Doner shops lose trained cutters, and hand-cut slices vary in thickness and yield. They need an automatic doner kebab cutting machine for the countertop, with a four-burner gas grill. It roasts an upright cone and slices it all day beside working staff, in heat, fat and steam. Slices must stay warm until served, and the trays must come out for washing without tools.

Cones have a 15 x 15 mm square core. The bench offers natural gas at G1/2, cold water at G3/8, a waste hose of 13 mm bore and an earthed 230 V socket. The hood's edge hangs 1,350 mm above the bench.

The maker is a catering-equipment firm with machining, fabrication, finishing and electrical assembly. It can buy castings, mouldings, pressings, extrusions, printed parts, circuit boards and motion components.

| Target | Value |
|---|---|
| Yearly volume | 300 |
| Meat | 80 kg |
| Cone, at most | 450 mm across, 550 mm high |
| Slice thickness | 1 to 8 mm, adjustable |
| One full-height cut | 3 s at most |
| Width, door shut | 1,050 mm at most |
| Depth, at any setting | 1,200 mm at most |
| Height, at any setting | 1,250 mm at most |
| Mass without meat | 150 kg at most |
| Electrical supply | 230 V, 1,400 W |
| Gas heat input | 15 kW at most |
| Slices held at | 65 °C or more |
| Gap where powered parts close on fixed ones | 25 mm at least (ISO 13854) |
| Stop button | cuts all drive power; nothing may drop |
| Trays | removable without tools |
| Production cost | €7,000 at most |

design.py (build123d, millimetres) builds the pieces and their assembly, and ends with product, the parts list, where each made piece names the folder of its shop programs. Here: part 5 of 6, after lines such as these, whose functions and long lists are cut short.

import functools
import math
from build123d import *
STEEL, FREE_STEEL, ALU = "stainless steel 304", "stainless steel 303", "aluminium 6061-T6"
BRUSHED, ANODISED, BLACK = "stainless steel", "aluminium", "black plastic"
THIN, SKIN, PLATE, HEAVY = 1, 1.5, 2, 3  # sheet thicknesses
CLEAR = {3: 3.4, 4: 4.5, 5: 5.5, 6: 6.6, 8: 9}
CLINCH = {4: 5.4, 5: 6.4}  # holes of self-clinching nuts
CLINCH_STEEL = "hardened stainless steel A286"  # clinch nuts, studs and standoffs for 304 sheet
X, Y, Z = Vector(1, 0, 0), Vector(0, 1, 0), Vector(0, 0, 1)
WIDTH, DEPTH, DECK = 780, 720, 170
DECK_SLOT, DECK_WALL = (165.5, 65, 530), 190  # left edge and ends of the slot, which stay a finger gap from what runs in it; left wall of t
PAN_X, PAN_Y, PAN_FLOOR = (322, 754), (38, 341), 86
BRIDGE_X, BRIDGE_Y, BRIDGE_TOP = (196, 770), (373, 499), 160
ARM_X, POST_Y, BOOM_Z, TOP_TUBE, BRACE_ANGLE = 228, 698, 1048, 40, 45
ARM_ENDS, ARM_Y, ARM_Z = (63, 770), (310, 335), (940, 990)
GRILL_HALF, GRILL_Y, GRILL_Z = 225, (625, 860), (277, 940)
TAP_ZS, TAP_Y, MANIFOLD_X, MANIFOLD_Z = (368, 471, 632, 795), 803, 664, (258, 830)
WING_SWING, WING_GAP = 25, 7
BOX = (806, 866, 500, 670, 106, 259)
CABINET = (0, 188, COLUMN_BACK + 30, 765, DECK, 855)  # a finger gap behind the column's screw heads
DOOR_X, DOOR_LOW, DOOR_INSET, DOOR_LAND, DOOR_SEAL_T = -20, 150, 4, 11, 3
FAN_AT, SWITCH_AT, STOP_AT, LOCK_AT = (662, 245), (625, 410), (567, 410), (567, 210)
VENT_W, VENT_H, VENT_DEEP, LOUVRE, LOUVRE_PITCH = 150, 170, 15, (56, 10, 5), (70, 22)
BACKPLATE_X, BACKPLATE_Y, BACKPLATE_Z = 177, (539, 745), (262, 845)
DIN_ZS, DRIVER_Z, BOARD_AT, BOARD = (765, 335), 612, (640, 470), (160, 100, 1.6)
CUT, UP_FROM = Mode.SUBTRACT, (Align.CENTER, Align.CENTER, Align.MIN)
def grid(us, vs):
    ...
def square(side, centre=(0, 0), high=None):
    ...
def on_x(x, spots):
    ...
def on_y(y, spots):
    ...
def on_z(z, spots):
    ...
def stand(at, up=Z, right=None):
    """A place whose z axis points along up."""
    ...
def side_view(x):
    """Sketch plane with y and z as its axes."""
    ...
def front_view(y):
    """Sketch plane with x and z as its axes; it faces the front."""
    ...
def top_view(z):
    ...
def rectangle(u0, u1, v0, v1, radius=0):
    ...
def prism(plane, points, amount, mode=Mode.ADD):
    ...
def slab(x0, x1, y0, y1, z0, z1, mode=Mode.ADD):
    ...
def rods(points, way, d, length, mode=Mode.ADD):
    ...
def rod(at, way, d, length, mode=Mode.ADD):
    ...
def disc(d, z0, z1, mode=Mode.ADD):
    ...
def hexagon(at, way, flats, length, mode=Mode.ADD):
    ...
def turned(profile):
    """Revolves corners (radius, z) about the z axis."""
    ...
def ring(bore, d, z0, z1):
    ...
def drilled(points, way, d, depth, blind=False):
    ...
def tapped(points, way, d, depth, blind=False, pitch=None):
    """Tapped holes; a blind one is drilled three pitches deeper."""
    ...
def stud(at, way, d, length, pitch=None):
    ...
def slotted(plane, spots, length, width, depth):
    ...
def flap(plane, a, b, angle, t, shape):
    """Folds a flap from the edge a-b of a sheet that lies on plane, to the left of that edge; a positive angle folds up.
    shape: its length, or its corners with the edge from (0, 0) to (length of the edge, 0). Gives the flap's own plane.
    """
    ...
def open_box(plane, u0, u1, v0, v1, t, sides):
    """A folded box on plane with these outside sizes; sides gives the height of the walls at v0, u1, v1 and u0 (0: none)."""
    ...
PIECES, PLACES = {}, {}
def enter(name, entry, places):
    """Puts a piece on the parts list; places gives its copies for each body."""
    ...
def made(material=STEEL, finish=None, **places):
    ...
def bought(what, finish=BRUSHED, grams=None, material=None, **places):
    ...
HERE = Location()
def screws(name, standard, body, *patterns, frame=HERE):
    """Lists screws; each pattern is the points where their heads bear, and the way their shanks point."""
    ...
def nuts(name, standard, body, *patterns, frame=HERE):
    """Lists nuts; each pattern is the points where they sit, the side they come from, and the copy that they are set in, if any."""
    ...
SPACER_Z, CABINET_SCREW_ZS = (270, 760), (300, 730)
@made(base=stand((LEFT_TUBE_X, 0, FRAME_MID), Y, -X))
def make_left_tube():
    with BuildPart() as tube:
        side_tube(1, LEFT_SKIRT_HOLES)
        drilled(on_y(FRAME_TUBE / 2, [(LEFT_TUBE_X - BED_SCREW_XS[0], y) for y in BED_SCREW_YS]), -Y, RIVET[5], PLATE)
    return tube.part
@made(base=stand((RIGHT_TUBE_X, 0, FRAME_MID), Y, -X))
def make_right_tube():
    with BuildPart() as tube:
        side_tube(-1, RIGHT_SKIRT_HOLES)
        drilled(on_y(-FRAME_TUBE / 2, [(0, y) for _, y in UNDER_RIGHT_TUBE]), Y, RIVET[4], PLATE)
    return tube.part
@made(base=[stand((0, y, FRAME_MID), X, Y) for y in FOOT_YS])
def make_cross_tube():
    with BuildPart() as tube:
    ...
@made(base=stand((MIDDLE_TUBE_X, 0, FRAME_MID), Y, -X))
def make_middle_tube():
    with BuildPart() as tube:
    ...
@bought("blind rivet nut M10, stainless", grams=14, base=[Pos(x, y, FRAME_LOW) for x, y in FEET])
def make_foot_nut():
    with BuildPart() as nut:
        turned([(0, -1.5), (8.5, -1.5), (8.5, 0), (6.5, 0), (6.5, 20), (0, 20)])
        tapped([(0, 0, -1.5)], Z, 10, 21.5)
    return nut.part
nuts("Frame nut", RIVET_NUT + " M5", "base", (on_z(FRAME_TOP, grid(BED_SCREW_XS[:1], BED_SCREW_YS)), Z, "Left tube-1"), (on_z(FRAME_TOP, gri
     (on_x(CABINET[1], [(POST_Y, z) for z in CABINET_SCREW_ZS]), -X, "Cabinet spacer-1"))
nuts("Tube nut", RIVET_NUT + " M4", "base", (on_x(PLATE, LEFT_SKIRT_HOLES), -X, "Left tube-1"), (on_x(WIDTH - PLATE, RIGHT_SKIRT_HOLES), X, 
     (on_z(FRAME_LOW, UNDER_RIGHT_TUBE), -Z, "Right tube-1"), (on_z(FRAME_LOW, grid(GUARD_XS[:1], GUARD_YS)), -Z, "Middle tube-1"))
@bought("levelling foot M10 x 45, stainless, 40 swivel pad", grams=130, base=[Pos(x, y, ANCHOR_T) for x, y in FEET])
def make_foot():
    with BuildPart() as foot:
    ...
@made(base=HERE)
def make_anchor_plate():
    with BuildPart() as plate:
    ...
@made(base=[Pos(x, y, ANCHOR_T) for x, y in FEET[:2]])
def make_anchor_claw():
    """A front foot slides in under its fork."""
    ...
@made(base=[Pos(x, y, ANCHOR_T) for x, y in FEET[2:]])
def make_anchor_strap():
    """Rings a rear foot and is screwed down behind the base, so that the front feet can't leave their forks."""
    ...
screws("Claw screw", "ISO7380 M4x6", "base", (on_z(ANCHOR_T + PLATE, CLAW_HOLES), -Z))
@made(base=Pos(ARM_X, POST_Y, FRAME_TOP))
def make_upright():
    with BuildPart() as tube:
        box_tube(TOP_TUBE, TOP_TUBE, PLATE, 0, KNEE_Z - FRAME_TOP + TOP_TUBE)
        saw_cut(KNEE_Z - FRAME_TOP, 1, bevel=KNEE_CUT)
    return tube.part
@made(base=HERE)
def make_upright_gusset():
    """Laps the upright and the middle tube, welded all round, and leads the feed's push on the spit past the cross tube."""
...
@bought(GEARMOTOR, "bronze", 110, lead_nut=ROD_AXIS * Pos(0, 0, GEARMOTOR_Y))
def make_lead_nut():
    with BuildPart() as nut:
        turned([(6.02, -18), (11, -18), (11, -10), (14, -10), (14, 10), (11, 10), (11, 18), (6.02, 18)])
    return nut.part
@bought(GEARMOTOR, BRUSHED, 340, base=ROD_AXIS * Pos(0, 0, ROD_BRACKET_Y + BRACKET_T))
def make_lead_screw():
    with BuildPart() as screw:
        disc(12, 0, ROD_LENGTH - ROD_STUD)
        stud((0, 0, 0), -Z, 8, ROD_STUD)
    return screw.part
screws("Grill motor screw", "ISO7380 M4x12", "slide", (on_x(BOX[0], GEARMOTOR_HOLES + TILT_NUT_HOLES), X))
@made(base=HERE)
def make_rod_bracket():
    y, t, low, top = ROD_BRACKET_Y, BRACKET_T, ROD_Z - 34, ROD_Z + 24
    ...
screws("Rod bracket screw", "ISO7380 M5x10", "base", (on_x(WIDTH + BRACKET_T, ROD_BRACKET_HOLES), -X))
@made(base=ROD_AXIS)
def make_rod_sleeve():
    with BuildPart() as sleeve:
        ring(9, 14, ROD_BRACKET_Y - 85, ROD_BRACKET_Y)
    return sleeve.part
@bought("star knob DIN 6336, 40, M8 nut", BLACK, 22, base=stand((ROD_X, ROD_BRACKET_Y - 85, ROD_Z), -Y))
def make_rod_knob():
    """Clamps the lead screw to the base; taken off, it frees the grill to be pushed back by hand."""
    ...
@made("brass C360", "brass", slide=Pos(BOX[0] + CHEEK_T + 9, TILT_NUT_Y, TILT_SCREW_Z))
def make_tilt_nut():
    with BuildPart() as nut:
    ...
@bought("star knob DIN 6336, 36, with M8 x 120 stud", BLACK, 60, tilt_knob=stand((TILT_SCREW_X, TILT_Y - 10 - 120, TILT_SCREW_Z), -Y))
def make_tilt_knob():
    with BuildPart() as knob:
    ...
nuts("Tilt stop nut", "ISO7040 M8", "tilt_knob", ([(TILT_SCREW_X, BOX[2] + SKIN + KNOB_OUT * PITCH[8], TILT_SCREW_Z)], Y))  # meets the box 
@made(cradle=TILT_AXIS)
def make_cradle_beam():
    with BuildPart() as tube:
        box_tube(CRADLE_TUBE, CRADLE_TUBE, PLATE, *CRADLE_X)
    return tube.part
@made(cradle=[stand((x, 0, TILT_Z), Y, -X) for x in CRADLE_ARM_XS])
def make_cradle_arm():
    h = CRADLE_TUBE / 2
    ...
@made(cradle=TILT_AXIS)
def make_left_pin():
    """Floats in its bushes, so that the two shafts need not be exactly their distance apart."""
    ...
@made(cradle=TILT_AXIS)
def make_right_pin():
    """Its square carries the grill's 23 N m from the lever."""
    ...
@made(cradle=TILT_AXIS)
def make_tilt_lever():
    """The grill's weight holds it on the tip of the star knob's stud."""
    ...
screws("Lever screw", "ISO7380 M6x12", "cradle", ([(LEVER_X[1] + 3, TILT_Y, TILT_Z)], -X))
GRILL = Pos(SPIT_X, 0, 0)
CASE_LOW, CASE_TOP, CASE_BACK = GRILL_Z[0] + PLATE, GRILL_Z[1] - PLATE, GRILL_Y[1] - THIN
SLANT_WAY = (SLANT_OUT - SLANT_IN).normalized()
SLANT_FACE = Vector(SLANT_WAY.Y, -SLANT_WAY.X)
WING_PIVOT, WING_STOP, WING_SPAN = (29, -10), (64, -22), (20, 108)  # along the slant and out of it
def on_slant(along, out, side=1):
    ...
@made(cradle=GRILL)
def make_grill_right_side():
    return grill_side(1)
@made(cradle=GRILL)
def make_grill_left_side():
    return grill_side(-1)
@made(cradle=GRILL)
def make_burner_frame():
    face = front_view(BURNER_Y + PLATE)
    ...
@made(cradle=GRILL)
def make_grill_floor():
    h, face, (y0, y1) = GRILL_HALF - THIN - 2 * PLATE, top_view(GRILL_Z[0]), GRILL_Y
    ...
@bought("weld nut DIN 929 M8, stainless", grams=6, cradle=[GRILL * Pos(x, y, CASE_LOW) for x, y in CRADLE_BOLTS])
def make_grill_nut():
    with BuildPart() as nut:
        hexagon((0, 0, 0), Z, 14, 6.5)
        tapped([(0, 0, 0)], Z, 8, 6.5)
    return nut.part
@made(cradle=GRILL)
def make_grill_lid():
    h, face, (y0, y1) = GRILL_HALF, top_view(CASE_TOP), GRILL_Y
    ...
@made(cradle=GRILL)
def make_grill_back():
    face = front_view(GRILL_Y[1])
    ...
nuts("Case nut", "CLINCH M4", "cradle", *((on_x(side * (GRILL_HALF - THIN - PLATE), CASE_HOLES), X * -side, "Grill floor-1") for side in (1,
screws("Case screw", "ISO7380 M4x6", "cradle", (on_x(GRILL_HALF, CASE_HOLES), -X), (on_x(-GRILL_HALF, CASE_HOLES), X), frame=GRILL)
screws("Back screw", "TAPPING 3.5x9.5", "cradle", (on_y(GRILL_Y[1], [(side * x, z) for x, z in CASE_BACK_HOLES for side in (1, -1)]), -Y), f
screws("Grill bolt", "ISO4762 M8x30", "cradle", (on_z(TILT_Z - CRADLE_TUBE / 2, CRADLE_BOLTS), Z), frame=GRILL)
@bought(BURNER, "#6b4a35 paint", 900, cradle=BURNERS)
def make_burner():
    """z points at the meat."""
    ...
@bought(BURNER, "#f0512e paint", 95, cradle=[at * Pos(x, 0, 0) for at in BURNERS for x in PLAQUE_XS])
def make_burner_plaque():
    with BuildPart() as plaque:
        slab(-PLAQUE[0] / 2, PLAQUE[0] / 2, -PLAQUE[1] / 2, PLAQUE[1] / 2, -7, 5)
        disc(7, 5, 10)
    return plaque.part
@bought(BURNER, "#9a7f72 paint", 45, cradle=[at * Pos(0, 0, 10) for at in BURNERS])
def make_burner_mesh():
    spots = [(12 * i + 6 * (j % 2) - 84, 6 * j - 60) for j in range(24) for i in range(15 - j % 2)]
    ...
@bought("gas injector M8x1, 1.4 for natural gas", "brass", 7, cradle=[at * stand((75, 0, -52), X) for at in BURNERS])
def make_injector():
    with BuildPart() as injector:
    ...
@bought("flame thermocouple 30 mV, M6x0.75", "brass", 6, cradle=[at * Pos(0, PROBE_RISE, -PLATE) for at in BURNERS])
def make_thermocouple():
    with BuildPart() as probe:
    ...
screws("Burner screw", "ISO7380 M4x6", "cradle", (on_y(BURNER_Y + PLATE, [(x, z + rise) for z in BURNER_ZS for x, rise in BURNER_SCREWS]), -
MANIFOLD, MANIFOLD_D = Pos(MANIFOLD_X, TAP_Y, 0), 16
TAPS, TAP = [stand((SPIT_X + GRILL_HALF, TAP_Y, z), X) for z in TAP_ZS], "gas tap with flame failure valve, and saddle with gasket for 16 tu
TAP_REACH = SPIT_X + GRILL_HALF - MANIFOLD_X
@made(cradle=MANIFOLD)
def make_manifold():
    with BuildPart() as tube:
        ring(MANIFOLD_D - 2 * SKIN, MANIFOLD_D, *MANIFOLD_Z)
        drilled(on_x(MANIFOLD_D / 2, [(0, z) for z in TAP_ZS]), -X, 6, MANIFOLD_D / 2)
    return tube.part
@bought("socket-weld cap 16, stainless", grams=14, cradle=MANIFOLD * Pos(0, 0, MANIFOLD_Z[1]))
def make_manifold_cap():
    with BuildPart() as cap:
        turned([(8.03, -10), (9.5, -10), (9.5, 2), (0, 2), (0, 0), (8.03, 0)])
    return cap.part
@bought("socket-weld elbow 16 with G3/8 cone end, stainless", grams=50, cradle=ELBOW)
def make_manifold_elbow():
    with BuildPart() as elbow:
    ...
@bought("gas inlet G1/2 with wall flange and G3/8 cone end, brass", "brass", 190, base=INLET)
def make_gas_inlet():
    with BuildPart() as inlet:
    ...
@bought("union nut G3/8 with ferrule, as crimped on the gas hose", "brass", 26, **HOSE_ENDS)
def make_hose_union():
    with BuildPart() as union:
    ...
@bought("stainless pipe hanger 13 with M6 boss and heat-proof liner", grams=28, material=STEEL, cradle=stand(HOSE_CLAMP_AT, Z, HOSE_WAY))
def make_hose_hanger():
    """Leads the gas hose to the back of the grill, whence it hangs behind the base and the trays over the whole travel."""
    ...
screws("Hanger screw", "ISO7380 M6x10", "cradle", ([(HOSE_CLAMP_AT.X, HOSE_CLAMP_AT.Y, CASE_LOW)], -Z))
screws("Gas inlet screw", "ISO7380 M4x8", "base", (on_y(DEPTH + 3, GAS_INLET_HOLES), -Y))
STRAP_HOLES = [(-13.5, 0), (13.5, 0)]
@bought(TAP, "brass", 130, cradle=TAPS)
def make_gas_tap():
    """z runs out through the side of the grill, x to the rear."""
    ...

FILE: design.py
@bought("clamp strap of a gas tap, for 16 tube", "zinc steel", 22, cradle=[at * Pos(0, 0, -TAP_REACH) for at in TAPS])
def make_tap_strap():
    with BuildPart() as strap:
        slab(-19, 19, -6, 6, -11, -1)
        rod((0, -6, 0), Y, MANIFOLD_D, 12, CUT)
        drilled(on_z(-11, STRAP_HOLES), Z, CLEAR[4], 10)
    return strap.part


screws("Strap screw", "ISO4762 M4x20", "cradle", (on_x(MANIFOLD_X - 11, [(TAP_Y + u, z) for z in TAP_ZS for u, _ in STRAP_HOLES]), X))


@bought(TAP, "brass", 24, **{f"tap_{k + 1}": at for k, at in enumerate(TAPS)})
def make_tap_spindle():
    with BuildPart() as spindle:
        turned([(0, -18), (3, -18), (3, -28), (6, -28), (6, -10), (4, -10), (4, 24), (0, 24)])
        rod((0, 0, -22), -X, 4, 6, CUT)
        slab(-4, 4, 2.5, 4, 8, 24, CUT)
    return spindle.part


@bought("bezel nut M14x1, chromed", "chrome", 16, cradle=TAPS)
def make_tap_bezel():
    with BuildPart() as bezel:
        turned([(0, 0), (19, 0), (19, 2), (14, 6), (0, 6)])
        tapped([(0, 0, 0)], Z, 14, 6, pitch=1)
    return bezel.part


@bought("gas knob 48, phenolic, for an 8 x 6.5 spindle", BLACK, 24, **{f"tap_{k + 1}": at for k, at in enumerate(TAPS)})
def make_gas_knob():
    with BuildPart() as knob:
        turned([(0, 12), (15, 12), (20, 8), (24, 8), (24, 11), (18, 16), (0, 17)])
        prism(top_view(15), rectangle(-7.5, 7.5, -16, 16, 4), 23)
        disc(8, 8, 24, CUT)
        slab(-4, 4, 2.5, 4.1, 12, 24)
    return knob.part


WING_LOW, WING_TAB, WING_FOOT, SHOULDER = CASE_LOW + 3.5, (75, -50), (40, -19), SKIN + 0.7


def wing(side):
    """Hangs by its tab on the lid, and the slot in the tab ends its swing; its foot lifts off a pin in the floor."""
    face = Plane(Vector(*on_slant(0, WING_GAP + SKIN), 0), x_dir=-SLANT_WAY, z_dir=-SLANT_FACE)  # u runs in along the slant, v up
    (inner, outer), top = WING_SPAN, GRILL_Z[1] - SKIN
    pivot, stop = (Vector(*on_slant(*p), GRILL_Z[1]) for p in (WING_PIVOT, WING_STOP))
    with BuildPart() as sheet:
        prism(face, [(-outer, WING_LOW, 4), (-inner, WING_LOW), (-inner, top), (-outer, top, 4)], SKIN)
        wide, deep = WING_TAB[0] - inner, WING_GAP - SKIN - WING_TAB[1]
        flap(face, (-inner, top), (-WING_TAB[0], top), 90, SKIN, [(0, 0), (wide, 0), (wide, deep, 4), (0, deep, 16)])
        wide, deep = WING_FOOT[0] - inner, WING_GAP - SKIN - WING_FOOT[1]
        flap(face, (-WING_FOOT[0], WING_LOW), (-inner, WING_LOW), 90, SKIN, [(0, 0), (wide, 0), (wide, deep, 6), (0, deep, 6)])
        drilled([pivot], Z, 6.2, SKIN)
        drilled([(pivot.X, pivot.Y, CASE_LOW)], Z, 4.4, 3)
        track = [pivot + (stop - pivot).rotate(Axis.Z, WING_SWING * k / 2) for k in range(3)]
        extrude(Face(Edge.make_three_point_arc(*track).offset_2d(3.1)), SKIN, dir=Z, mode=CUT)
        if side < 0:
            mirror(about=Plane.YZ, mode=Mode.REPLACE)
    return sheet.part


@made(right_wing=GRILL)
def make_right_wing():
    return wing(1)


@made(left_wing=GRILL)
def make_left_wing():
    return wing(-1)


WING_SCREWS = [GRILL * Pos(*on_slant(*p, side), GRILL_Z[1]) for side in (1, -1) for p in (WING_PIVOT, WING_STOP)]


@bought("shoulder screw 6 x 2.2, M4, stainless", grams=7, cradle=WING_SCREWS)
def make_wing_screw():
    with BuildPart() as screw:
        turned([(0, 0), (3, 0), (3, SHOULDER), (6.5, SHOULDER), (6.5, 7, 1), (0, 7)])
        stud((0, 0, 0), -Z, 4, 6)
        hexagon((0, 0, 7), -Z, 3, 2.5, CUT)
    return screw.part


@bought("DIN137 M6", cradle=[at * Pos(0, 0, SKIN) for at in WING_SCREWS])
def make_wing_washer():
    with BuildPart() as washer:
        ring(6.4, 12, 0, 0.5)
    return washer.part


@bought("square weld nut DIN 928 M4, stainless", grams=1, cradle=[at * stand((0, 0, -PLATE), -Z) for at in WING_SCREWS])
def make_lid_nut():
    with BuildPart() as nut:
        slab(-3.5, 3.5, -3.5, 3.5, 0, 3.5)
        tapped([(0, 0, 0)], Z, 4, 3.5)
    return nut.part


@bought("plain pin 4 x 6, stainless", grams=0.6, material=STEEL, cradle=[GRILL * Pos(*on_slant(*WING_PIVOT, side), GRILL_Z[0]) for side in (1, -1)])
def make_wing_pin():
    """Plug-welded into the floor."""
    with BuildPart() as pin:
        turned([(0, 0), (2, 0), (2, 5.5), (1.5, 6), (0, 6)])
    return pin.part


BACKPLATE_HOLES = grid((585, 700), (272, 692))
GLAND_AT, EARTH_AT, DOOR_EARTH_AT, HINGE_ZS, KEEPER = (50, 262), (90, 235), (CABINET[3] - 30, 360), (300, 720), 20
DOOR_PIN = Vector(-0.5, CABINET[3] + 6, 0)
CAM_AT = DOOR_X - SKIN
DIN_Y, DIN_PITCH = sum(BACKPLATE_Y) / 2, 185
DIN_HOLES = grid((DIN_Y - DIN_PITCH / 2, DIN_Y + DIN_PITCH / 2), DIN_ZS)
DRIVER_YS = (556, 604, 656, 712)
DRIVER_HOLES = grid(DRIVER_YS, (DRIVER_Z - 64, DRIVER_Z + 64))
BOARD_HOLES = grid((5 - BOARD[0] / 2, 0, BOARD[0] / 2 - 5), (5 - BOARD[1] / 2, BOARD[1] / 2 - 5))
BOARD_PLUGS = {"supply": (-60, -38), "feed": (-41, -38), "stroke": (-18, -38), "sensors": (20, -38), "screen": (52, -38),
               "drives": (-56, 38), "heater": (-36, 38), "fan": (-18, 38), "safety": (20, 38), "grill": (46, 38)}
BOARD_POSTS = [(BOARD_AT[0] + u, BOARD_AT[1] + v) for u, v in BOARD_HOLES]


def on_backplate(y, z, lift=0):
    return stand((BACKPLATE_X - lift, y, z), -X, -Y)


def on_door(y, z):
    return stand((DOOR_X, y, z), -X, -Y)


@made(base=HERE)
def make_cabinet():
    """Its corners are welded."""
    x0, x1, y0, y1, z0, z1 = CABINET
    with BuildPart() as cabinet:
        open_box(Plane((x1, 0, 0), x_dir=Z, z_dir=-X), z0, z1, y0, y1, SKIN, [x1 - x0 - SKIN] * 4)
        drilled(on_x(x1, [(POST_Y, z) for z in CABINET_SCREW_ZS]), -X, CLEAR[5], SKIN)
        drilled(on_x(x1, BACKPLATE_HOLES), -X, 7.1, SKIN)
        drilled(on_z(z0, CABINET_FLOOR_HOLES), Z, CLEAR[4], SKIN)
        drilled(on_z(z0, [CABINET_WAY]), Z, 70, SKIN)
        drilled(on_y(y1, [GLAND_AT]), -Y, 20.5, SKIN)
        drilled(on_y(y1, [EARTH_AT]), -Y, 4, SKIN)
        slotted(front_view(y1), grid((60, 130), (780, 795, 810, 825)), 50, 5, SKIN)  # warm air leaves here
    return cabinet.part


@made(base=HERE)
def make_door_frame():
    """Welded on all round, it carries the seal. The lock's cam turns in behind its keeper and under the keeper's tab, so that the locked door can't be lifted off its hinges."""
    x0, _, y0, y1, z0, z1 = CABINET
    face, inner, over = side_view(x0), y0 + DOOR_LAND, LOCK_AT[1] + 8.5
    with BuildPart() as frame:
        prism(face, rectangle(y0, y1, z0, z1, 1), SKIN)
        prism(face, rectangle(inner, y1 - DOOR_LAND, z0 + DOOR_LAND, z1 - DOOR_LAND, 2), SKIN, CUT)
        prism(face, [(inner, over - 36), (y0 + KEEPER, over - 24, 3), (y0 + KEEPER, over), (inner, over)], SKIN)
        flap(face, (y0 + KEEPER, over), (inner + SKIN, over), 90, SKIN, 8)
    return frame.part


@bought("self-adhesive sponge strip 10 x 3, closed-cell EPDM", "black rubber", 9, "foam", base=HERE)
def make_door_seal():
    """The door's edge sinks a third into it, along the top and both sides."""
    x0, _, y0, y1, z0, z1 = CABINET
    with BuildPart() as seal:
        slab(x0 - DOOR_SEAL_T, x0, y0, y1, z0, z1)
        slab(x0 - DOOR_SEAL_T, x0, y0 + 10, y1 - 10, z0, z1 - 10, CUT)
    return seal.part


screws("Cabinet screw", "ISO7380 M5x12", "base", (on_x(CABINET[1] - SKIN, [(POST_Y, z) for z in CABINET_SCREW_ZS]), X))
screws("Cabinet floor screw", "ISO7380 M4x6", "base", (on_z(DECK + SKIN, CABINET_FLOOR_HOLES), -Z))


@bought("STANDOFF M4x8", material=CLINCH_STEEL, base=[stand((CABINET[1], y, z), -X) for y, z in BACKPLATE_HOLES])
def make_backplate_standoff():
    with BuildPart() as standoff:
        ring(4, 7.1, 0, 8)
    return standoff.part


@made("aluminium 5052-H32", base=HERE)
def make_backplate():
    with BuildPart() as plate:
        prism(side_view(BACKPLATE_X), rectangle(*BACKPLATE_Y, *BACKPLATE_Z, 4), HEAVY)
        drilled(on_x(BACKPLATE_X, BACKPLATE_HOLES), X, CLEAR[4], HEAVY)
        drilled(on_x(BACKPLATE_X, DIN_HOLES + DRIVER_HOLES), X, CLINCH[4], HEAVY)
        drilled(on_x(BACKPLATE_X, BOARD_POSTS), X, 4.2, HEAVY)
    return plate.part


nuts("Backplate nut", "CLINCH M4", "base", (on_x(BACKPLATE_X + HEAVY, DIN_HOLES + DRIVER_HOLES), X, "Backplate-1"))
screws("Backplate screw", "ISO7380 M4x8", "base", (on_x(BACKPLATE_X, BACKPLATE_HOLES), X))


@bought("mounting rail EN 60715, 35 x 7.5, 205 long", "zinc steel", 70, base=[on_backplate(DIN_Y, z) for z in DIN_ZS])
def make_din_rail():
    half = [(13.5, 0), (13.5, 6.5), (17.5, 6.5), (17.5, 7.5), (12.5, 7.5), (12.5, 1)]
    with BuildPart() as rail:
        prism(side_view(-102.5), half + [(-u, v) for u, v in half[::-1]], 205)
        drilled(on_z(0, [(-DIN_PITCH / 2, 0), (DIN_PITCH / 2, 0)]), Z, CLEAR[4], 1)
    return rail.part


screws("Din rail screw", "ISO7380 M4x6", "base", (on_x(BACKPLATE_X - 1, DIN_HOLES), X))


RAIL_DEVICES = {"Drive supply": (86, 125, 135, 6, 95), "Logic supply": (63, 125, 120, 6, 95), "Breaker": (36, 85, 75, 2, 45), "Contactor": (45, 78, 92, 4, 45),
                "Safety relay": (22.5, 99, 112, 3, 60), "Heater relay": (16, 80, 70, 2, 45), "Terminals": (62, 56, 48, 10, 16)}
DRIVE_SIZES = [(34, 76), (34, 76), (42, 100), (36, 86)]


def rail_device(wide, high, deep, poles, nose):
    """A device that clips on the 35 rail, with a row of terminals above and below its nose."""
    w, h, step = wide / 2, high / 2, deep - 14
    with BuildPart() as device:
        prism(side_view(-w), [(-h, 4), (h, 4), (h, step), (nose / 2, step), (nose / 2, deep), (-nose / 2, deep), (-nose / 2, step), (-h, step)], wide)
        slab(-w, w, -17.5, 17.5, 6.5, 7.5, CUT)
        slab(-w, w, -16.9, 16.9, 4, 6.5, CUT)
        drilled(on_z(step, grid([wide * (k + 0.5) / poles - w for k in range(poles)], (7 - h, h - 7))), -Z, 4, 5)
    return device.part


@bought("power supply 230 V to 48 V 10 A, for 35 rail", "#a9adb2 paint", 1500, base=on_backplate(590, DIN_ZS[0]))
def make_drive_supply():
    return rail_device(*RAIL_DEVICES["Drive supply"])


@bought("power supply 230 V to 24 V 10 A, for 35 rail", "#a9adb2 paint", 1000, base=on_backplate(680, DIN_ZS[0]))
def make_logic_supply():
    return rail_device(*RAIL_DEVICES["Logic supply"])


@bought("residual-current circuit breaker RCBO 230 V C10, 30 mA, two poles", "white plastic", 220, base=on_backplate(716, DIN_ZS[1]))
def make_breaker():
    return rail_device(*RAIL_DEVICES["Breaker"])


@bought("contactor, 24 V coil, three poles of 25 A at 48 V DC", "#55595e plastic", 330, base=on_backplate(673, DIN_ZS[1]))
def make_contactor():
    return rail_device(*RAIL_DEVICES["Contactor"])


@bought("two-channel safety relay 24 V, self-resetting", "#e8c018 plastic", 180, base=on_backplate(637, DIN_ZS[1]))
def make_safety_relay():
    return rail_device(*RAIL_DEVICES["Safety relay"])


@bought("heater relay, 24 V coil, 230 V 16 A", "#3b6ea5 plastic", 60, base=on_backplate(615, DIN_ZS[1]))
def make_heater_relay():
    return rail_device(*RAIL_DEVICES["Heater relay"])


@bought("terminal strip 10 x 2.5 mm2 with earth terminals", "#8a8d90 plastic", 110, base=on_backplate(573, DIN_ZS[1]))
def make_terminals():
    return rail_device(*RAIL_DEVICES["Terminals"])


def drive_case(wide, deep):
    """A drive that stands on two lugs, with cooling ribs and a row of plugs."""
    w = wide / 2
    with BuildPart() as drive:
        slab(-w, w, -70, 70, 0, 3)
        slab(8 - w, w, -58, 58, 3, deep)
        for y in range(-56, 57, 14):
            slab(-w, 8 - w, y - 1, y + 1, 3, deep - 4)
        slab(w - 14, w - 2, -50, -6, deep, deep + 10)
        slab(w - 14, w - 2, 6, 50, deep, deep + 10)
        drilled(on_z(0, [(0, -64), (0, 64)]), Z, CLEAR[4], 3)
    return drive.part


@bought("stepper drive 20 to 50 V, 5.6 A, RS-485, with encoder input", "black paint", 280, base=[on_backplate(y, DRIVER_Z) for y in DRIVER_YS[:2]])
def make_stepper_drive():
    return drive_case(*DRIVE_SIZES[0])


@bought("servo drive 48 V, 10 A, 30 A peak, RS-485, brake output", "#2d3a55 paint", 520, base=on_backplate(DRIVER_YS[2], DRIVER_Z))
def make_servo_drive():
    return drive_case(*DRIVE_SIZES[2])


@bought("two-axis motor drive 24 V, brushless 10 A and brushed 3 A, RS-485", "#2f6b45 paint", 300, base=on_backplate(DRIVER_YS[3], DRIVER_Z))
def make_blade_drive():
    return drive_case(*DRIVE_SIZES[3])


screws("Drive screw", "ISO7380 M4x8", "base", (on_x(BACKPLATE_X - 3, DRIVER_HOLES), X))


@bought("STANDOFF M3x10", base=[stand((BACKPLATE_X + HEAVY, y, z), -X) for y, z in BOARD_POSTS])
def make_board_standoff():
    with BuildPart() as standoff:
        ring(3, 4.2, 0, 10)
    return standoff.part


@made("FR4", "green", base=on_backplate(*BOARD_AT, 10 - HEAVY))
def make_controller_board():
    w, h, t = BOARD
    with BuildPart() as board:
        slab(-w / 2, w / 2, -h / 2, h / 2, 0, t)
        drilled(on_z(0, BOARD_HOLES), Z, 3.2, t)
    return board.part


screws("Board screw", "ISO7380 M3x8", "base", (on_x(BACKPLATE_X + HEAVY - 10 - BOARD[2], BOARD_POSTS), X))


@bought("cable gland M20x1.5 with strain relief", "#7f8b94 plastic", 14, base=stand((GLAND_AT[0], CABINET[3], GLAND_AT[1]), Y))
def make_mains_gland():
    with BuildPart() as gland:
        hexagon((0, 0, 0), Z, 24, 5)
        turned([(0, 5), (11.5, 5), (11.5, 24, 5), (0, 24)])
        stud((0, 0, 0), -Z, 20, 9, 1.5)
        disc(9, -9, 24, CUT)
    return gland.part


@bought("lock nut M20x1.5", "#7f8b94 plastic", 3, base=stand((GLAND_AT[0], CABINET[3] - SKIN, GLAND_AT[1]), -Y))
def make_gland_nut():
    with BuildPart() as nut:
        hexagon((0, 0, 0), Z, 26, 6)
        tapped([(0, 0, 0)], Z, 20, 6, pitch=1.5)
    return nut.part


CABINET_EARTH, DOOR_EARTH = stand((EARTH_AT[0], CABINET[3], EARTH_AT[1]), -Y), stand((DOOR_X, *DOOR_EARTH_AT), X)
DECK_EARTH, PAN_EARTH = stand((DECK_WALL, *DECK_EARTH_AT), X), stand((345, 328, PAN_FLOOR), -Z, -Y)
PLUG_AT = Vector(GLAND_AT[0] + 110, CABINET[3] + 60, 18)


def on_earths(lift):
    return {"base": [at * Pos(0, 0, t + lift) for at, t in ((CABINET_EARTH, SKIN), (DECK_EARTH, PLATE), (PAN_EARTH, 1))], "door": DOOR_EARTH * Pos(0, 0, SKIN + lift)}


@bought("weld-on earthing stud M4 x 10 with 11 flange, stainless", grams=1.6, base=PAN_EARTH)
def make_pan_stud():
    with BuildPart() as pin:
        disc(11, 0, 1)
        stud((0, 0, 1), Z, 4, 9)
    return pin.part


@bought("STUD M4x12", material=CLINCH_STEEL, base=[CABINET_EARTH, DECK_EARTH], door=DOOR_EARTH)
def make_earth_stud():
    with BuildPart() as pin:
        disc(4, 0, 12)
    return pin.part


@bought("ring terminal for M4, 2.5 mm2, tinned copper", "tin", 1, **on_earths(0))
def make_earth_lug():
    with BuildPart() as lug:
        disc(9, 0, 1)
        slab(-2.5, 2.5, 0, 12, 0, 1)
        rod((0, 7, 2.4), Y, 4.6, 7)
        disc(4.3, 0, 1, CUT)
    return lug.part


enter("Earth nut", {"bought": "ISO4032 M4", "finish": BRUSHED, "material": STEEL}, on_earths(1))


@bought("mains plug CEE 7/7, 230 V 16 A, earthed", BLACK, 45, base=stand(PLUG_AT, X))
def make_mains_plug():
    with BuildPart() as plug:
        turned([(0, 0), (6, 0), (8, 18), (18, 30, 4), (18, 52), (0, 52)])
        rods(on_z(52, [(-9.5, 0), (9.5, 0)]), Z, 4.8, 19)
    return plug.part


def bushing(hole):
    """Lines a cable's way through sheet; its flange lies on z = 0."""
    r = hole / 2
    with BuildPart() as liner:
        turned([(r - 1.5, -5), (r - 0.4, -5), (r, -4), (r, 0), (r + 1.5, 0), (r + 1.5, 1.5, 0.7), (r - 1.5, 1.5, 0.7)])
    return liner.part


@bought("cable bushing for a 14 hole, nylon", BLACK, 0.5, base=[stand((WIDTH, *SKIRT_WAY), X), stand((DECK_WALL, *LOW_WAY), -X)], slide=stand((BOX[0], *CHEEK_WAY), -X),
        arm=[stand((SENSOR_WAY_X, ARM_MID_Y, ARM_Z[0] - SKIN), -Z), stand((MOTOR_WAY[0], ARM_Y[0], MOTOR_WAY[1]), -Y)])
def make_cable_bushing():
    return bushing(14)


@bought("cable bushing for a 30 hole, nylon", BLACK, 1.2, base=[stand((DECK_WALL, *WALL_WAY), -X), *(stand(on_y(y, [BRIDGE_WAY])[0], way) for y, way in zip(BRIDGE_Y, (-Y, Y)))])
def make_wide_bushing():
    return bushing(30)


@bought("cable bushing for a 70 hole, nylon", BLACK, 2.7, base=Pos(*CABINET_WAY, DECK + SKIN))
def make_floor_bushing():
    return bushing(70)


DOOR_CLIPS = {"base": stand((20, CABINET[3] - SKIN, 590), -Y), "door": stand((DOOR_X + SKIN, CABINET[3] - 25, 490), X)}


@bought("cable clip 24 x 16, self-adhesive nylon", "white plastic", 2.5, **DOOR_CLIPS)
def make_cable_clip():
    with BuildPart() as clip:
        prism(front_view(6), rectangle(-13, 13, 0, 17, 3), 12)
        prism(front_view(6), rectangle(-11, 11, 2, 15, 2), 12, CUT)
        slab(-13, 13, -10, 10, 0, 2)
    return clip.part


FAN_HOLES = square(105, FAN_AT)


@made(door=HERE)
def make_door():
    _, _, y0, y1, _, z1 = CABINET
    with BuildPart() as door:
        open_box(side_view(DOOR_X), y0 + DOOR_INSET, y1 - DOOR_INSET, DOOR_LOW, z1 - DOOR_INSET, SKIN, [-DOOR_X - 2 * DOOR_SEAL_T / 3] * 4)
        drilled(on_x(DOOR_X, [FAN_AT]), X, 114, SKIN)
        drilled(on_x(DOOR_X, FAN_HOLES + [DOOR_EARTH_AT]), X, 4, SKIN)
        drilled(on_x(DOOR_X, [SWITCH_AT, STOP_AT, LOCK_AT]), X, 22.3, SKIN)  # IEC 60947-5-1 hole
    return door.part


LOUVRES = grid((-LOUVRE_PITCH[0] / 2, LOUVRE_PITCH[0] / 2), [LOUVRE_PITCH[1] * (k - 2.5) for k in range(6)])


@made(door=on_door(FAN_AT[0], DOOR_LOW + 2 + VENT_H / 2) * Pos(0, 0, VENT_DEEP - THIN))
def make_vent_cover():
    long, wide, high = LOUVRE
    w, h, face = VENT_W / 2 - 2 * THIN, VENT_H / 2, top_view(0)
    with BuildPart() as vent:
        prism(face, rectangle(-w, w, -h, h - 3 * THIN), THIN)
        prism(face, rectangle(THIN - w, w - THIN, -h, h - 2 * THIN), THIN)
        flap(face, (w, -h), (w, h - 3 * THIN), -90, THIN, VENT_DEEP - 2 * THIN)
        flap(face, (w - THIN, h - 2 * THIN), (THIN - w, h - 2 * THIN), -90, THIN, VENT_DEEP - 2 * THIN)
        flap(face, (-w, h - 3 * THIN), (-w, -h), -90, THIN, VENT_DEEP - 2 * THIN)
        for u, v in LOUVRES:
            for lift, mode in ((THIN, Mode.ADD), (0, CUT)):
                mouth = [(u - long / 2, v - wide / 2, lift), (u + long / 2, v - wide / 2, lift), (u + long / 2 - high, v - wide / 2, lift + high), (u - long / 2 + high, v - wide / 2, lift + high)]
                heel = [(u - long / 2, v + wide / 2, lift), (u + long / 2, v + wide / 2, lift)]
                sides = [mouth, [mouth[0], mouth[1], heel[1], heel[0]], [mouth[3], mouth[2], heel[1], heel[0]], [mouth[0], mouth[3], heel[0]], [mouth[1], mouth[2], heel[1]]]
                add(Solid(Shell([Face(Wire.make_polygon(corners)) for corners in sides])).fix(), mode=mode)
    return vent.part


@bought("fan 120 x 120 x 25, 24 V 3 W, on a lead with keyed plug", BLACK, 140, door=on_door(*FAN_AT) * Pos(0, 0, -SKIN))
def make_fan():
    with BuildPart() as fan:
        prism(top_view(-25), rectangle(-60, 60, -60, 60, 6), 25)
        disc(114, -25, 0, CUT)
        disc(42, -25, -2)
        for turn in range(0, 360, 72):
            with Locations(Rot(0, 0, turn) * Pos(37, 0, -11) * Rot(35, 0, 0)):
                Box(36, 26, 1.5)
        slab(-58, 58, -2, 2, -25, -22)
        slab(-2, 2, -58, 58, -25, -22)
        drilled(on_z(0, square(105)), -Z, CLEAR[4], 25)
    return fan.part


@bought("filter mat G3, 140 x 150 x 15", "white plastic", 9, "foam", door=on_door(*FAN_AT))
def make_filter_mat():
    """Pulls out of the open bottom of the vent cover."""
    with BuildPart() as mat:
        slab(-70, 70, -78, 72, 0, 15)
    return mat.part


@bought("STUD M4x35", material=CLINCH_STEEL, door=[stand(p, X) for p in on_x(DOOR_X, FAN_HOLES)])
def make_fan_stud():
    with BuildPart() as pin:
        disc(4, 0, 35)
    return pin.part


nuts("Fan nut", "ISO4032 M4", "door", (on_x(DOOR_X + SKIN + 25, FAN_HOLES), X))
MAIN_SWITCH, STOP_BUTTON, DOOR_LOCK = "rotary main switch 230 V 20 A, two poles, 22 mounting", "emergency stop button 40, 22 mounting, two NC contacts", "quarter-turn lock with key and wing grip, 22 mounting"


def contact_block(wide, high, deep):
    """What stands behind the door, clamped to it by its ring nut."""
    with BuildPart() as block:
        slab(-wide / 2, wide / 2, -high / 2, high / 2, -SKIN - deep, -SKIN)
        tapped([(0, 0, -SKIN)], -Z, 22, 10, pitch=1)
        drilled(on_z(-SKIN - deep, square(wide - 14, high=high - 14)), Z, 5, 4)
    return block.part


@bought("contact block for the main switch, 230 V 20 A", BLACK, 90, door=on_door(*SWITCH_AT))
def make_switch_block():
    return contact_block(44, 44, 52)


@bought(MAIN_SWITCH, "#b9bcc0 plastic", 20, door=on_door(*SWITCH_AT))
def make_switch_plate():
    with BuildPart() as plate:
        prism(top_view(0), rectangle(-24, 24, -24, 24, 4), 6)
        stud((0, 0, 0), -Z, 22, 10, 1)
    return plate.part


@bought(MAIN_SWITCH, BLACK, 12, door=on_door(*SWITCH_AT) * Rot(0, 0, -45))
def make_switch_handle():
    with BuildPart() as handle:
        disc(26, 6, 16)
        prism(top_view(12), [(-5, -24, 3), (5, -24, 3), (4, 14, 2), (-4, 14, 2)], 18)
    return handle.part


@bought("contact block for the stop button, two NC", BLACK, 40, door=on_door(*STOP_AT))
def make_stop_block():
    return contact_block(30, 42, 44)


@bought(STOP_BUTTON, "#e8c018 plastic", 18, door=on_door(*STOP_AT))
def make_stop_collar():
    with BuildPart() as collar:
        prism(top_view(0), rectangle(-19, 19, -29, 29, 3), 1)
        disc(28, 1, 14)
        stud((0, 0, 0), -Z, 22, 10, 1)
    return collar.part


@bought(STOP_BUTTON, "#d0201c plastic", 12, door=on_door(*STOP_AT))
def make_stop_mushroom():
    with BuildPart() as button:
        turned([(0, 14), (10, 14), (10, 20), (18, 20), (18, 30, 5), (0, 32)])
    return button.part


@bought(DOOR_LOCK, "chrome", 60, door=on_door(*LOCK_AT))
def make_lock_body():
    with BuildPart() as body:
        turned([(0, 0), (16, 0), (14, 8), (0, 8)])
        stud((0, 0, 0), -Z, 22, -DOOR_X - 2, 1)
        disc(10.04, DOOR_X, 8, CUT)
    return body.part


@bought(DOOR_LOCK, BLACK, 35, lock=on_door(*LOCK_AT))
def make_lock_barrel():
    with BuildPart() as barrel:
        disc(10, CAM_AT, 9)
        disc(24, 8.02, 28)
        prism(top_view(17), rectangle(-4, 4, -24, 0, 3), 11)
        slab(-3.5, 3.5, -3.5, 3.5, CAM_AT - 2.8, CAM_AT)
        slab(-0.8, 0.8, -4, 4, 22, 28, CUT)
        tapped([(0, 0, CAM_AT - 2.8)], Z, 4, 10)
    return barrel.part


@bought("lock cam 27 with lead-in ramps, square hole 7", "zinc steel", 11, lock=on_door(*LOCK_AT))
def make_lock_cam():
    with BuildPart() as cam:
        prism(top_view(CAM_AT - 3), rectangle(-8, 27, -8, 8, 4), 3)
        slab(-3.52, 3.52, -3.52, 3.52, CAM_AT - 3, CAM_AT, CUT)
        for side in (1, -1):
            prism(side_view(10), [(side * 2, CAM_AT), (side * 8, CAM_AT), (side * 8, CAM_AT - 1.8)], 17, CUT)
    return cam.part


screws("Cam screw", "ISO7380 M4x8", "lock", ([(0, 0, CAM_AT - 3)], Z), frame=on_door(*LOCK_AT))


@bought("lock nut M22x1", "zinc steel", 8, door=on_door(*LOCK_AT) * Pos(0, 0, -SKIN - 4))
def make_lock_nut():
    with BuildPart() as nut:
        hexagon((0, 0, 0), Z, 27, 4)
        tapped([(0, 0, 0)], Z, 22, 4, pitch=1)
    return nut.part


HINGES, HINGE = [Pos(DOOR_PIN.X, DOOR_PIN.Y, z) for z in HINGE_ZS], "weld-on lift-off hinge 60, stainless"


@bought(HINGE, grams=35, base=HINGES)
def make_hinge_pin():
    with BuildPart() as leaf:
        disc(11, -30, 0)
        slab(1, 16, -6, -3, -30, 0)
        disc(6, 0, 20)
    return leaf.part


@bought(HINGE, grams=28, door=HINGES)
def make_hinge_socket():
    with BuildPart() as leaf:
        disc(11, 0, 30)
        slab(-16, -3, -6 - DOOR_INSET, -2, 0, 30)
        disc(6.1, 0, 22, CUT)
    return leaf.part

# ---------------------------------------------------------------- naming copies, joins and steps

def copies(*names):
    """The copies meant by these names; a piece's own name means all of its copies."""
    return [copy for name in names for copy in ([f"{name}-{k + 1}" for k in range(len(PLACES[name]))] if name in PLACES else [name])]


def place_of(copy):
    name, number = copy.rsplit("-", 1)
    return PLACES[name][int(number) - 1]


def xyz(vector):
    return [round(v, 4) for v in Vector(vector)]


def joined(how, *pairs):
    """Each pair is two names; their copies are matched in turn, or shared out evenly over the fewer."""
    joins = []
    for pair in pairs:
        first, second = sorted((copies(name) for name in pair), key=len, reverse=True)
        joins += [[copy, second[k * len(second) // len(first)], how] for k, copy in enumerate(first)]
    return joins


def put(names, way=Z, travel=60):
    names = [names] if isinstance(names, str) else names
    return [{"put": copies(*names), "from": xyz(way), "travel": travel}]


def steer(names, *moves):
    """Comes in by several straight moves, listed from its place outward."""
    names = [names] if isinstance(names, str) else names
    return [{"put": copies(*names), "path": [xyz(move) for move in moves]}]


def each(*names, travel=45, sign=1):
    """Every copy comes in along its own axis; those that share a direction share a step."""
    steps = []
    for name in names:
        ways = {}
        for copy in copies(name):
            ways.setdefault(tuple(xyz(Plane(place_of(copy)[1]).z_dir * sign)), []).append(copy)
        steps += [{"put": group, "from": list(way), "travel": travel} for way, group in ways.items()]
    return steps


def aside(title, *steps):
    return [{"group": title, "steps": [step for run in steps for step in run]}]


def first(*names):
    return [{"put": copies(*names)}]


def end_stop(k, way):
    return aside(f"stop {k}", first(f"Buffer block-{k}"), each(f"Buffer-{k}")) + put(f"@stop {k}", way) + each(f"Buffer block screw-{2 * k - 1}", f"Buffer block screw-{2 * k}", travel=70)


def hinge(name, on, moves, at, axis, **more):
    return {"name": name, "type": "hinge", "on": on, "moves": moves, "at": xyz(at), "axis": xyz(axis), **more}


def slide(name, on, moves, at, axis, low, high):
    return {"name": name, "type": "slide", "on": on, "moves": moves, "at": xyz(at), "axis": xyz(axis), "range": [low, high]}


HEAD_UP, SLOPE_OUT = HEAD_PLANE.y_dir, SLOPE.z_dir

ORDER = [step for run in (
    # frame and top arm
    first("Left tube"), put("Cross tube"), put("Middle tube"), put("Right tube", X), put("Spit bridge", Z, 120),
    aside("top arm", first("Upright"), put("Brace", Z, 80), put("Boom", X, 80), put("Boom plate", X), put("Top holder", X), put("Cabinet spacer", -X)),
    put("@top arm"), put("Upright gusset", X), put("Foot nut", -Z), each("Frame nut", "Tube nut", "Wide bushing-2", "Wide bushing-3"),
    # spit drive
    aside("spit housing", first("Spit housing"), put("Thrust bearing cup")), aside("spit shaft", first("Spit shaft"), put("Thrust bearing cone", -Z, 200)),
    put("@spit housing"), steer("Spit housing screw", Z * 120, Y * -450), each("Spit housing nut", travel=120), put("@spit shaft", Z, 200), put("Spit seal"), put("Hub boss"),
    put(["Steady bearing outer", "Steady bearing inner"], -Z, 110), put("Steady circlip", -Z, 110), put("Spit spacer", -Z, 110), steer("Spit key", X * 8, Z * -60),
    put("Spit pulley", -Z), put("Wide washer-1", -Z), each("Spit end screw"),
    aside("spit drive", first("Spit reducer", "Spit worm", "Spit worm wheel"), put(["Stepper", "Stepper rotor"], -X), each("Spit motor screw", travel=90), put("Spit pinion", -Z), each("Pinion set screw")),
    steer("@spit drive", Z * -10, X * 30, Z * -130), each("Spit reducer screw"), [{"put": copies("Spit belt"), "in_place": "wound"}],
    put("Belt guard", -Z), each("Guard screw"), put(["Foot-1", "Foot-2"], -Z),
    *(aside(f"rear foot {k}", first(f"Foot-{k + 2}"), put(f"Anchor strap-{k}")) + put(f"@rear foot {k}", -Z) for k in (1, 2)),
    # feed
    put("Bed"), each("Bed screw"), put("Feed rail"), each("Feed rail screw"), put(["Feed block-1", "Feed block-3"], Y, 180), put(["Feed block-2", "Feed block-4"], Y, 100),
    aside("ball screw", first("Ball screw", "Ball nut"), put("Nut housing", -Y, 400), each("Ball nut screw", travel=130), put(["Fixed block", "Fixed block rings"], Y, 80),
          put(["Floating block", "Floating block ring"], -Y), put("Feed coupling", Y)),
    put("@ball screw"), each("Support screw"), put("Feed motor plate", Y), each("Motor plate screw"), put(["Feed motor", "Feed rotor"], Y), each("Feed motor screw", travel=90),
    end_stop(1, Z), end_stop(2, Z), each("End switch-1", "End switch-2", "Switch screw-1", "Switch screw-2"),
    aside("spine", first("Feed carriage"), put("Spine dowel", X), put("Spine", X), each("Spine screw"), put("Stroke rail", -X), each("Stroke rail screw"),
          put(["Stroke block-1", "Stroke block-3"], Z, 220), put(["Stroke block-2", "Stroke block-4"], Z, 150),
          end_stop(3, -X), end_stop(4, -X), each("End switch-3", "End switch-4", "Switch screw-3", "Switch screw-4"), put("Loop clamp", Y), each("Loop clamp screw")),
    put("@spine"), each("Feed block screw", "Nut housing screw"),
    aside("shelf", first("Chain shelf"), put("Shelf stud", -Z, 20), put("Chain end-1"), each("Shelf nut")), put("@shelf", Z, 80), each("Shelf screw", travel=70),
    put("Cable guide"), put("Chain end-2"), each("Guide screw"),
    # stroke
    aside("stroke drive", first("Stroke reducer", "Stroke worm", "Stroke worm wheel"), put(["Servo", "Servo rotor"]), each("Servo screw", travel=160), put("Stroke pulley", X), each("Pulley set screw"),
          put("Column floor", -Z), each("Stroke reducer screw")),
    put("@stroke drive", -X, 200), each("Floor screw"),
    aside("idler", first("Idler block"), put("Idler axle", -X), put(["Idler pulley", "Idler rings"], -X), put("End washer", -X), each("Idler end screw")),
    put("@idler", -X), each("Idler washer", "Idler screw"), put("Stroke carriage", -X), each("Stroke block screw"),
    aside("bracket", first("Arm bracket"), put("Arm dowel", -Y)), put("@bracket", -Y), each("Bracket screw"),
    # skins of the base
    aside("rear panel", first("Rear panel"), each("Panel nut")), put("@rear panel", Y), each("Rear panel screw"), put("Gas inlet", Y), each("Gas inlet screw"),
    aside("pan", first("Water pan"), put(["Overflow pipe", "Fill pipe"], Z, 100), put("Pan end-1", -X), put("Pan end-2", X), put(["Pan elbow", "Pan stud"], -Z)),
    aside("deck", first("Main deck"), each("Skirt nut", "Duct nut"), put("Pedestal"), put("@pan", -Z, 100), put("Earth lug-3", -Z), put("Earth nut-3", -Z), put("Pan heater", -Z), each("Overflow tail"),
          each("Wide bushing-1", "Cable bushing-1", "Cable bushing-2"),
          put("Earth stud-2", -X), put("Earth lug-2", X), put("Earth nut-2", X), put("Left post"), each("Post screw"), put("Deck strip", -X)),
    steer("@deck", Z * 260, X * 620), each("Right skirt screw"),
    aside("left deck", first("Left deck"), each("Deck nut"), put("Slot brush", -Z)), put("@left deck", -X, 200), each("Left skirt screw", "Corner screw"),
    steer("Duct gasket", Z * 130, Y * -500), steer("Duct plate", Z * 130, Y * -500), steer("Duct screw", Z * 130, Y * -500),
    aside("nose", first("Nose"), each("Nose nut"), put("Nose cheek-1", -X), put("Nose cheek-2", X), put("Screen stud", SLOPE_OUT), put("Fascia", -Y), put("Touch screen", -SLOPE_OUT, 14),
          put("Screen nut", -SLOPE_OUT, 25), put("Remote receiver", Y, 80), put("Remote switch", Y, 80), each("Remote nut")),
    put("@nose", -Y, 100), each("Nose screw"),
    put("Pan nipple", X, 100), each("Fill insert"), put("Pipe saddle", -Z), each("Saddle screw"), put(["Water valve-1", "Drain handle"], X), put(["Water valve-2", "Fill handle"], X),
    aside("hub", first("Hub lid"), put("Hub skirt", -Z, 80)), put("@hub", Z, 100), each("Hub screw"),
    # arm and head
    aside("cover", first("Column cover"), put(["Cover splice", "Badge plate"], Y), each("Splice screw")), put("@cover", -Y), each("Cover screw"),
    aside("spindle", first("Spindle housing"), put(["Spindle bearing outer-1", "Spindle bearing inner-1"], SPINDLE_WAY), put("Spindle spacer", SPINDLE_WAY),
          put(["Spindle bearing outer-2", "Spindle bearing inner-2"], SPINDLE_WAY), put("Spindle circlip", SPINDLE_WAY), put("Spindle seal", SPINDLE_WAY)),
    aside("sensors", first("Sensor carrier"), put(["Laser receiver", "Thermometer"], X)),
    aside("motor cover", first("Motor cover"), put("Cover floor", -HEAD_UP)),
    aside("blade motor", first("Blade motor", "Blade rotor"), put("Blade coupling", SPINDLE_WAY)),
    aside("shoe", first("Shoe"), each("Shoe pivot", travel=20, sign=-1)), aside("head plate", first("Head plate"), each("Guard pin")),
    aside("arm", first("Arm tube"), put("Arm cap-1", -X), put("Arm cap-2", X), put("Arm nut plate", Y), put("Head saddle", Z, 100), each("Saddle nut", "Emitter nut", travel=20),
          put("Sensor housing", -Z), put("Sensor shield", Y), each("Cable bushing-4", "Cable bushing-5", travel=30), put("Sensor window", -X), put("@sensors", -X), each("Carrier screw"),
          put("Emitter housing", -Z), each("Emitter screw"), put("Laser emitter", -Z), each("Stem set screw", "Aiming screw"),
          steer("@spindle", SPINDLE_WAY * -17.5, HEAD_UP * 120), put("@head plate", SPINDLE_WAY), each("Head screw"), put("Spindle", SPINDLE_WAY, 100),
          put("@blade motor", -SPINDLE_WAY), each("Blade motor screw", travel=80),
          put("@motor cover", -SPINDLE_WAY, 170), each("Motor cover screw"), put("Thickness spring", -SPINDLE_WAY), put("Thickness screw", -SPINDLE_WAY), put("Thickness nut", SPINDLE_WAY),
          steer("@shoe", HEAD_UP * -19, SPINDLE_WAY * 60), put("Blade", SPINDLE_WAY), each("Blade screw"), steer("Blade cover", HEAD_UP * -7, SPINDLE_WAY * 60), each("Flanged screw")),
    put("@arm", -Y, 200), each("Arm screw", travel=34), [{"put": copies("Stroke belt"), "in_place": "wound"}],
    steer("Belt clamp", Y * 5, X * -120), each("Belt clamp screw", travel=150), each("Arm coupler", "Coupler screw", travel=130),
    aside("liner cap", first("Liner cap"), each("Liner nut")), aside("shell", first("Column shell"), each("Shell nut"), steer("Column liner", (X - Y) * 10, X * 200), put("@liner cap")),
    put("@shell", -X, 200), put("Column lid"), each("Lid screw", "Jack screw"), put("Column side", Y, 170), each("Shell screw", "Side screw"),
    # cabinet
    aside("backplate", first("Backplate"), put(["Board standoff", "Backplate nut"], X), put("Controller board", -X), each("Board screw"), put("Din rail", -X), each("Din rail screw"),
          put(["Stepper drive", "Servo drive", "Blade drive"], -X, 120), each("Drive screw", travel=120),
          put(["Drive supply", "Logic supply", "Breaker", "Contactor", "Safety relay", "Heater relay", "Terminals"], -X, 150)),
    aside("cabinet", first("Cabinet"), put("Door frame", -X), put("Hinge pin", Y), put("Backplate standoff", X), put("Earth stud-1", Y), put("Earth lug-1", -Y), put("Earth nut-1", -Y)),
    put("@cabinet", -X, 200), each("Cabinet screw", travel=200), each("Cabinet floor screw", "Floor bushing"), steer("@backplate", X * -12, Vector(0, 8, -5), X * -200), each("Backplate screw", travel=200),
    put("Cable clip-1", -Y, 30), put("Mains gland", Y), steer("Gland nut", Y * -14, X * -80), put("Door seal", -X),
    aside("door", first("Door"), put(["Earth stud-3", "Fan stud"], -X), put("Vent cover", -X), put("Hinge socket", Y), put(["Earth lug-4", "Cable clip-2"], X), put("Earth nut-4", X),
          put("Fan", X), put("Fan nut", X), put("Filter mat", -Z, 170), put(["Switch plate", "Switch handle"], -X), put("Switch block", X),
          put(["Stop collar", "Stop mushroom"], -X), put("Stop block", X), put(["Lock body", "Lock barrel"], -X), put("Lock nut", X), put("Lock cam", X), each("Cam screw")),
    [{**steer("@door", Z * 31, Y * 300)[0], "turn": {"at": xyz(DOOR_PIN), "axis": xyz(-Z), "angle": 90}}],  # hung open and unlocked, then swung shut and locked
    # spit
    aside("cap", first("Spit cap"), each("Cap plunger"), put("Cap bush")), aside("spit", first("Spit"), put("Spit collar", -Z, 70), put("Meat plate", Z, 680), put("@cap")),
    steer("@spit", Z * 40, Y * 450), put("Top pin", Z, 120),
    # grill slide and grill
    aside("posts", first("Post plate"), put("Right post", X), put("Post stay", X)), put("@posts", X), each("Post plate screw"),
    aside("left block", first("Bushing block"), each("Ball bushing-1", "Ball bushing-2"), put("Grill shaft", -Y, 240), each("Buffer ring-1", "Buffer ring-2", travel=130)),
    *(aside(f"short block {k}", first(f"Short block-{k}"), each(f"Ball bushing-{k + 2}", f"Buffer ring-{k + 2}")) for k in (1, 2)),
    aside("right blocks", first("Long grill shaft"), put("@short block 1", -Y, 170), put("@short block 2", Y, 150)),
    *(aside(f"left cheek {k}", first(f"Left cheek-{k}"), put(f"Left bush-{k}", X)) for k in (1, 2)), aside("inner cheek", first("Inner cheek"), put("Right bush-2", -X)),
    aside("left cheek", put("@left block"), put("@left cheek 1", -X), put("@left cheek 2", X), each("Left block screw")),
    aside("right cheek", first("Right cheek"), put(["Right bush-1", "Cable bushing-3"], -X), put("@right blocks", -X), put("@inner cheek", -X), each("Right block screw"), put(["Grill motor", "Lead nut", "Lead screw"], X),
          put("Tilt nut", X), each("Grill motor screw", "Home spacer", "End switch-5", "Home switch screw", "Tilt stop screw")),
    aside("tilt knob", first("Tilt knob"), put("Tilt stop nut", Y, 120)),
    aside("slide", first("Cradle beam"), put("Left pin", -X), put("Right pin", X), put("Cradle arm", Y), put("@left cheek", -X), put("@right cheek", X), put("Tilt lever", X),
          put("Wide washer-2", X), each("Lever screw"), put("@tilt knob", -Y, 130), put("Drive box", X, 90), each("Box screw")),
    put("@slide", Z, 200), each("Left shaft screw", "Right shaft screw"), put("Rod bracket", -Y, 120), each("Rod bracket screw"), put("Rod sleeve", -Y, 120), put("Rod knob", -Y),
    aside("lid", first("Grill lid"), put("Lid nut", -Z)), aside("manifold", first("Manifold"), put("Manifold cap"), put("Manifold elbow", -Z)),
    aside("grill", first("Grill floor"), put("Grill nut"), put("Wing pin", -Z), each("Case nut"), put("Burner frame"), put("Grill right side", X), put("Grill left side", -X), put("@lid"), each("Case screw"),
          *(put([f"Burner-{k}", f"Burner plaque-{2 * k - 1}", f"Burner plaque-{2 * k}", f"Burner mesh-{k}"], -Y, 160) for k in (1, 2, 3, 4)),
          each("Burner screw", travel=170), put("Thermocouple", Y, 170), steer("Injector", X * 14, Y * 130),
          *(steer([f"Gas tap-{k}", f"Tap spindle-{k}"], X * -52, Y * 90) for k in (1, 2, 3, 4)), put("Tap bezel", X), put("Gas knob", X),
          steer("@manifold", X * -14, Y * 120), steer("Tap strap", X * -12, Y * 120), each("Strap screw", travel=25), put("Hose hanger", -Z), each("Hanger screw"), put("Grill back", Y), each("Back screw"),
          *(steer(name, Z * 4, Vector(side * SLANT_FACE.X, SLANT_FACE.Y) * 70, Y * -120) for name, side in (("Right wing", 1), ("Left wing", -1))), each("Wing washer", "Wing screw")),
    put("@grill", Y, 300), each("Grill bolt"), each("Hose union", travel=20),
    # what is taken out for washing goes in last, from the front
    aside("right tray", first("Drip tray"), put(["Short tray foot-1", "Short tray foot-2", "Long tray foot-1", "Long tray foot-2"], -Z)),
    aside("left tray", first("Left drip tray"), put("Tray kerb"), put(["Short tray foot-3", "Short tray foot-4", "Long tray foot-3", "Long tray foot-4"], -Z)),
    steer("@left tray", Z * 10, Y * 155, X * 232, Z * -5, Y * -950), steer("@right tray", Z * 2, Y * -190, X * 25, Z * 10, Y * -620),
    aside("side tray", first("Side tray"), put("Side tray rim"), put([f"Short tray foot-{k}" for k in (5, 6, 7, 8)], -Z)), steer("@side tray", X * -25, Z * 34, Y * -600),
    aside("meat tray", first("Meat tray"), put("Meat tray side-1", -X), put("Meat tray side-2", X), put("Strainer")), put("@meat tray", MEAT_TRAY_WAY, 140), steer("Funnel", Z * 13, Y * -450),
    # on the bench
    aside("anchor", first("Anchor plate"), put("Anchor claw"), each(*copies("Claw screw")[:4])), steer("@anchor", Y * 45, Z * -60), each(*copies("Claw screw")[4:], travel=20), put("Mains plug", Y),
) for step in run]



def cable(d, finish, *runs):
    """Each run is a body and the corners of a length that is tied to it; between two runs the cable hangs free."""
    through = []
    for body, *corners in runs:
        corners = [Vector(p) for p in corners]
        legs = [b - a for a, b in zip(corners, corners[1:])]
        stops = [(corners[0], legs[0])]
        for corner, before, after in zip(corners[1:], legs, legs[1:]):
            back = 3.1 * d * math.tan(math.radians(before.get_angle(after)) / 2)
            stops += [(corner - before.normalized() * back, before), (corner + after.normalized() * back, after)]
        stops.append((corners[-1], legs[-1]))
        through += [[body, xyz(p), xyz(way.normalized())] for k, (p, way) in enumerate(stops) if k == 0 or (p - stops[k - 1][0]).length > 0.5]
    return {"d": d, "finish": finish, "through": through}


def terminal(name, pole, row):
    """A screw terminal of a device on the rail; row 1 is the upper one."""
    wide, high, deep, poles, _ = RAIL_DEVICES[name]
    return Plane(PLACES[name][0][1]).from_local_coords((wide * (pole + 0.5) / poles - wide / 2, row * (high / 2 - 7), deep - 14))


def drive_plug(k, rise):
    wide, deep = DRIVE_SIZES[k]
    return Vector(BACKPLATE_X - deep - 10, DRIVER_YS[k] + 8 - wide / 2, DRIVER_Z + rise)


def board_plug(name):
    return Plane(PLACES["Controller board"][0][1]).from_local_coords((*BOARD_PLUGS[name], BOARD[2] + 10))


def link(a, b, d=2.5, finish="#2a55b8 plastic", lane=38):
    """From one terminal in the cabinet to another, in front of the devices."""
    return cable(d, finish, ("base", a, (lane, a.Y, a.Z), (lane, b.Y, b.Z), b))


def down(start, x, y, z):
    """From a terminal in the cabinet through the hole in its floor."""
    return [start, (40, start.Y, start.Z), (40, y, 275), (x, y, 215), (x, y, z)]
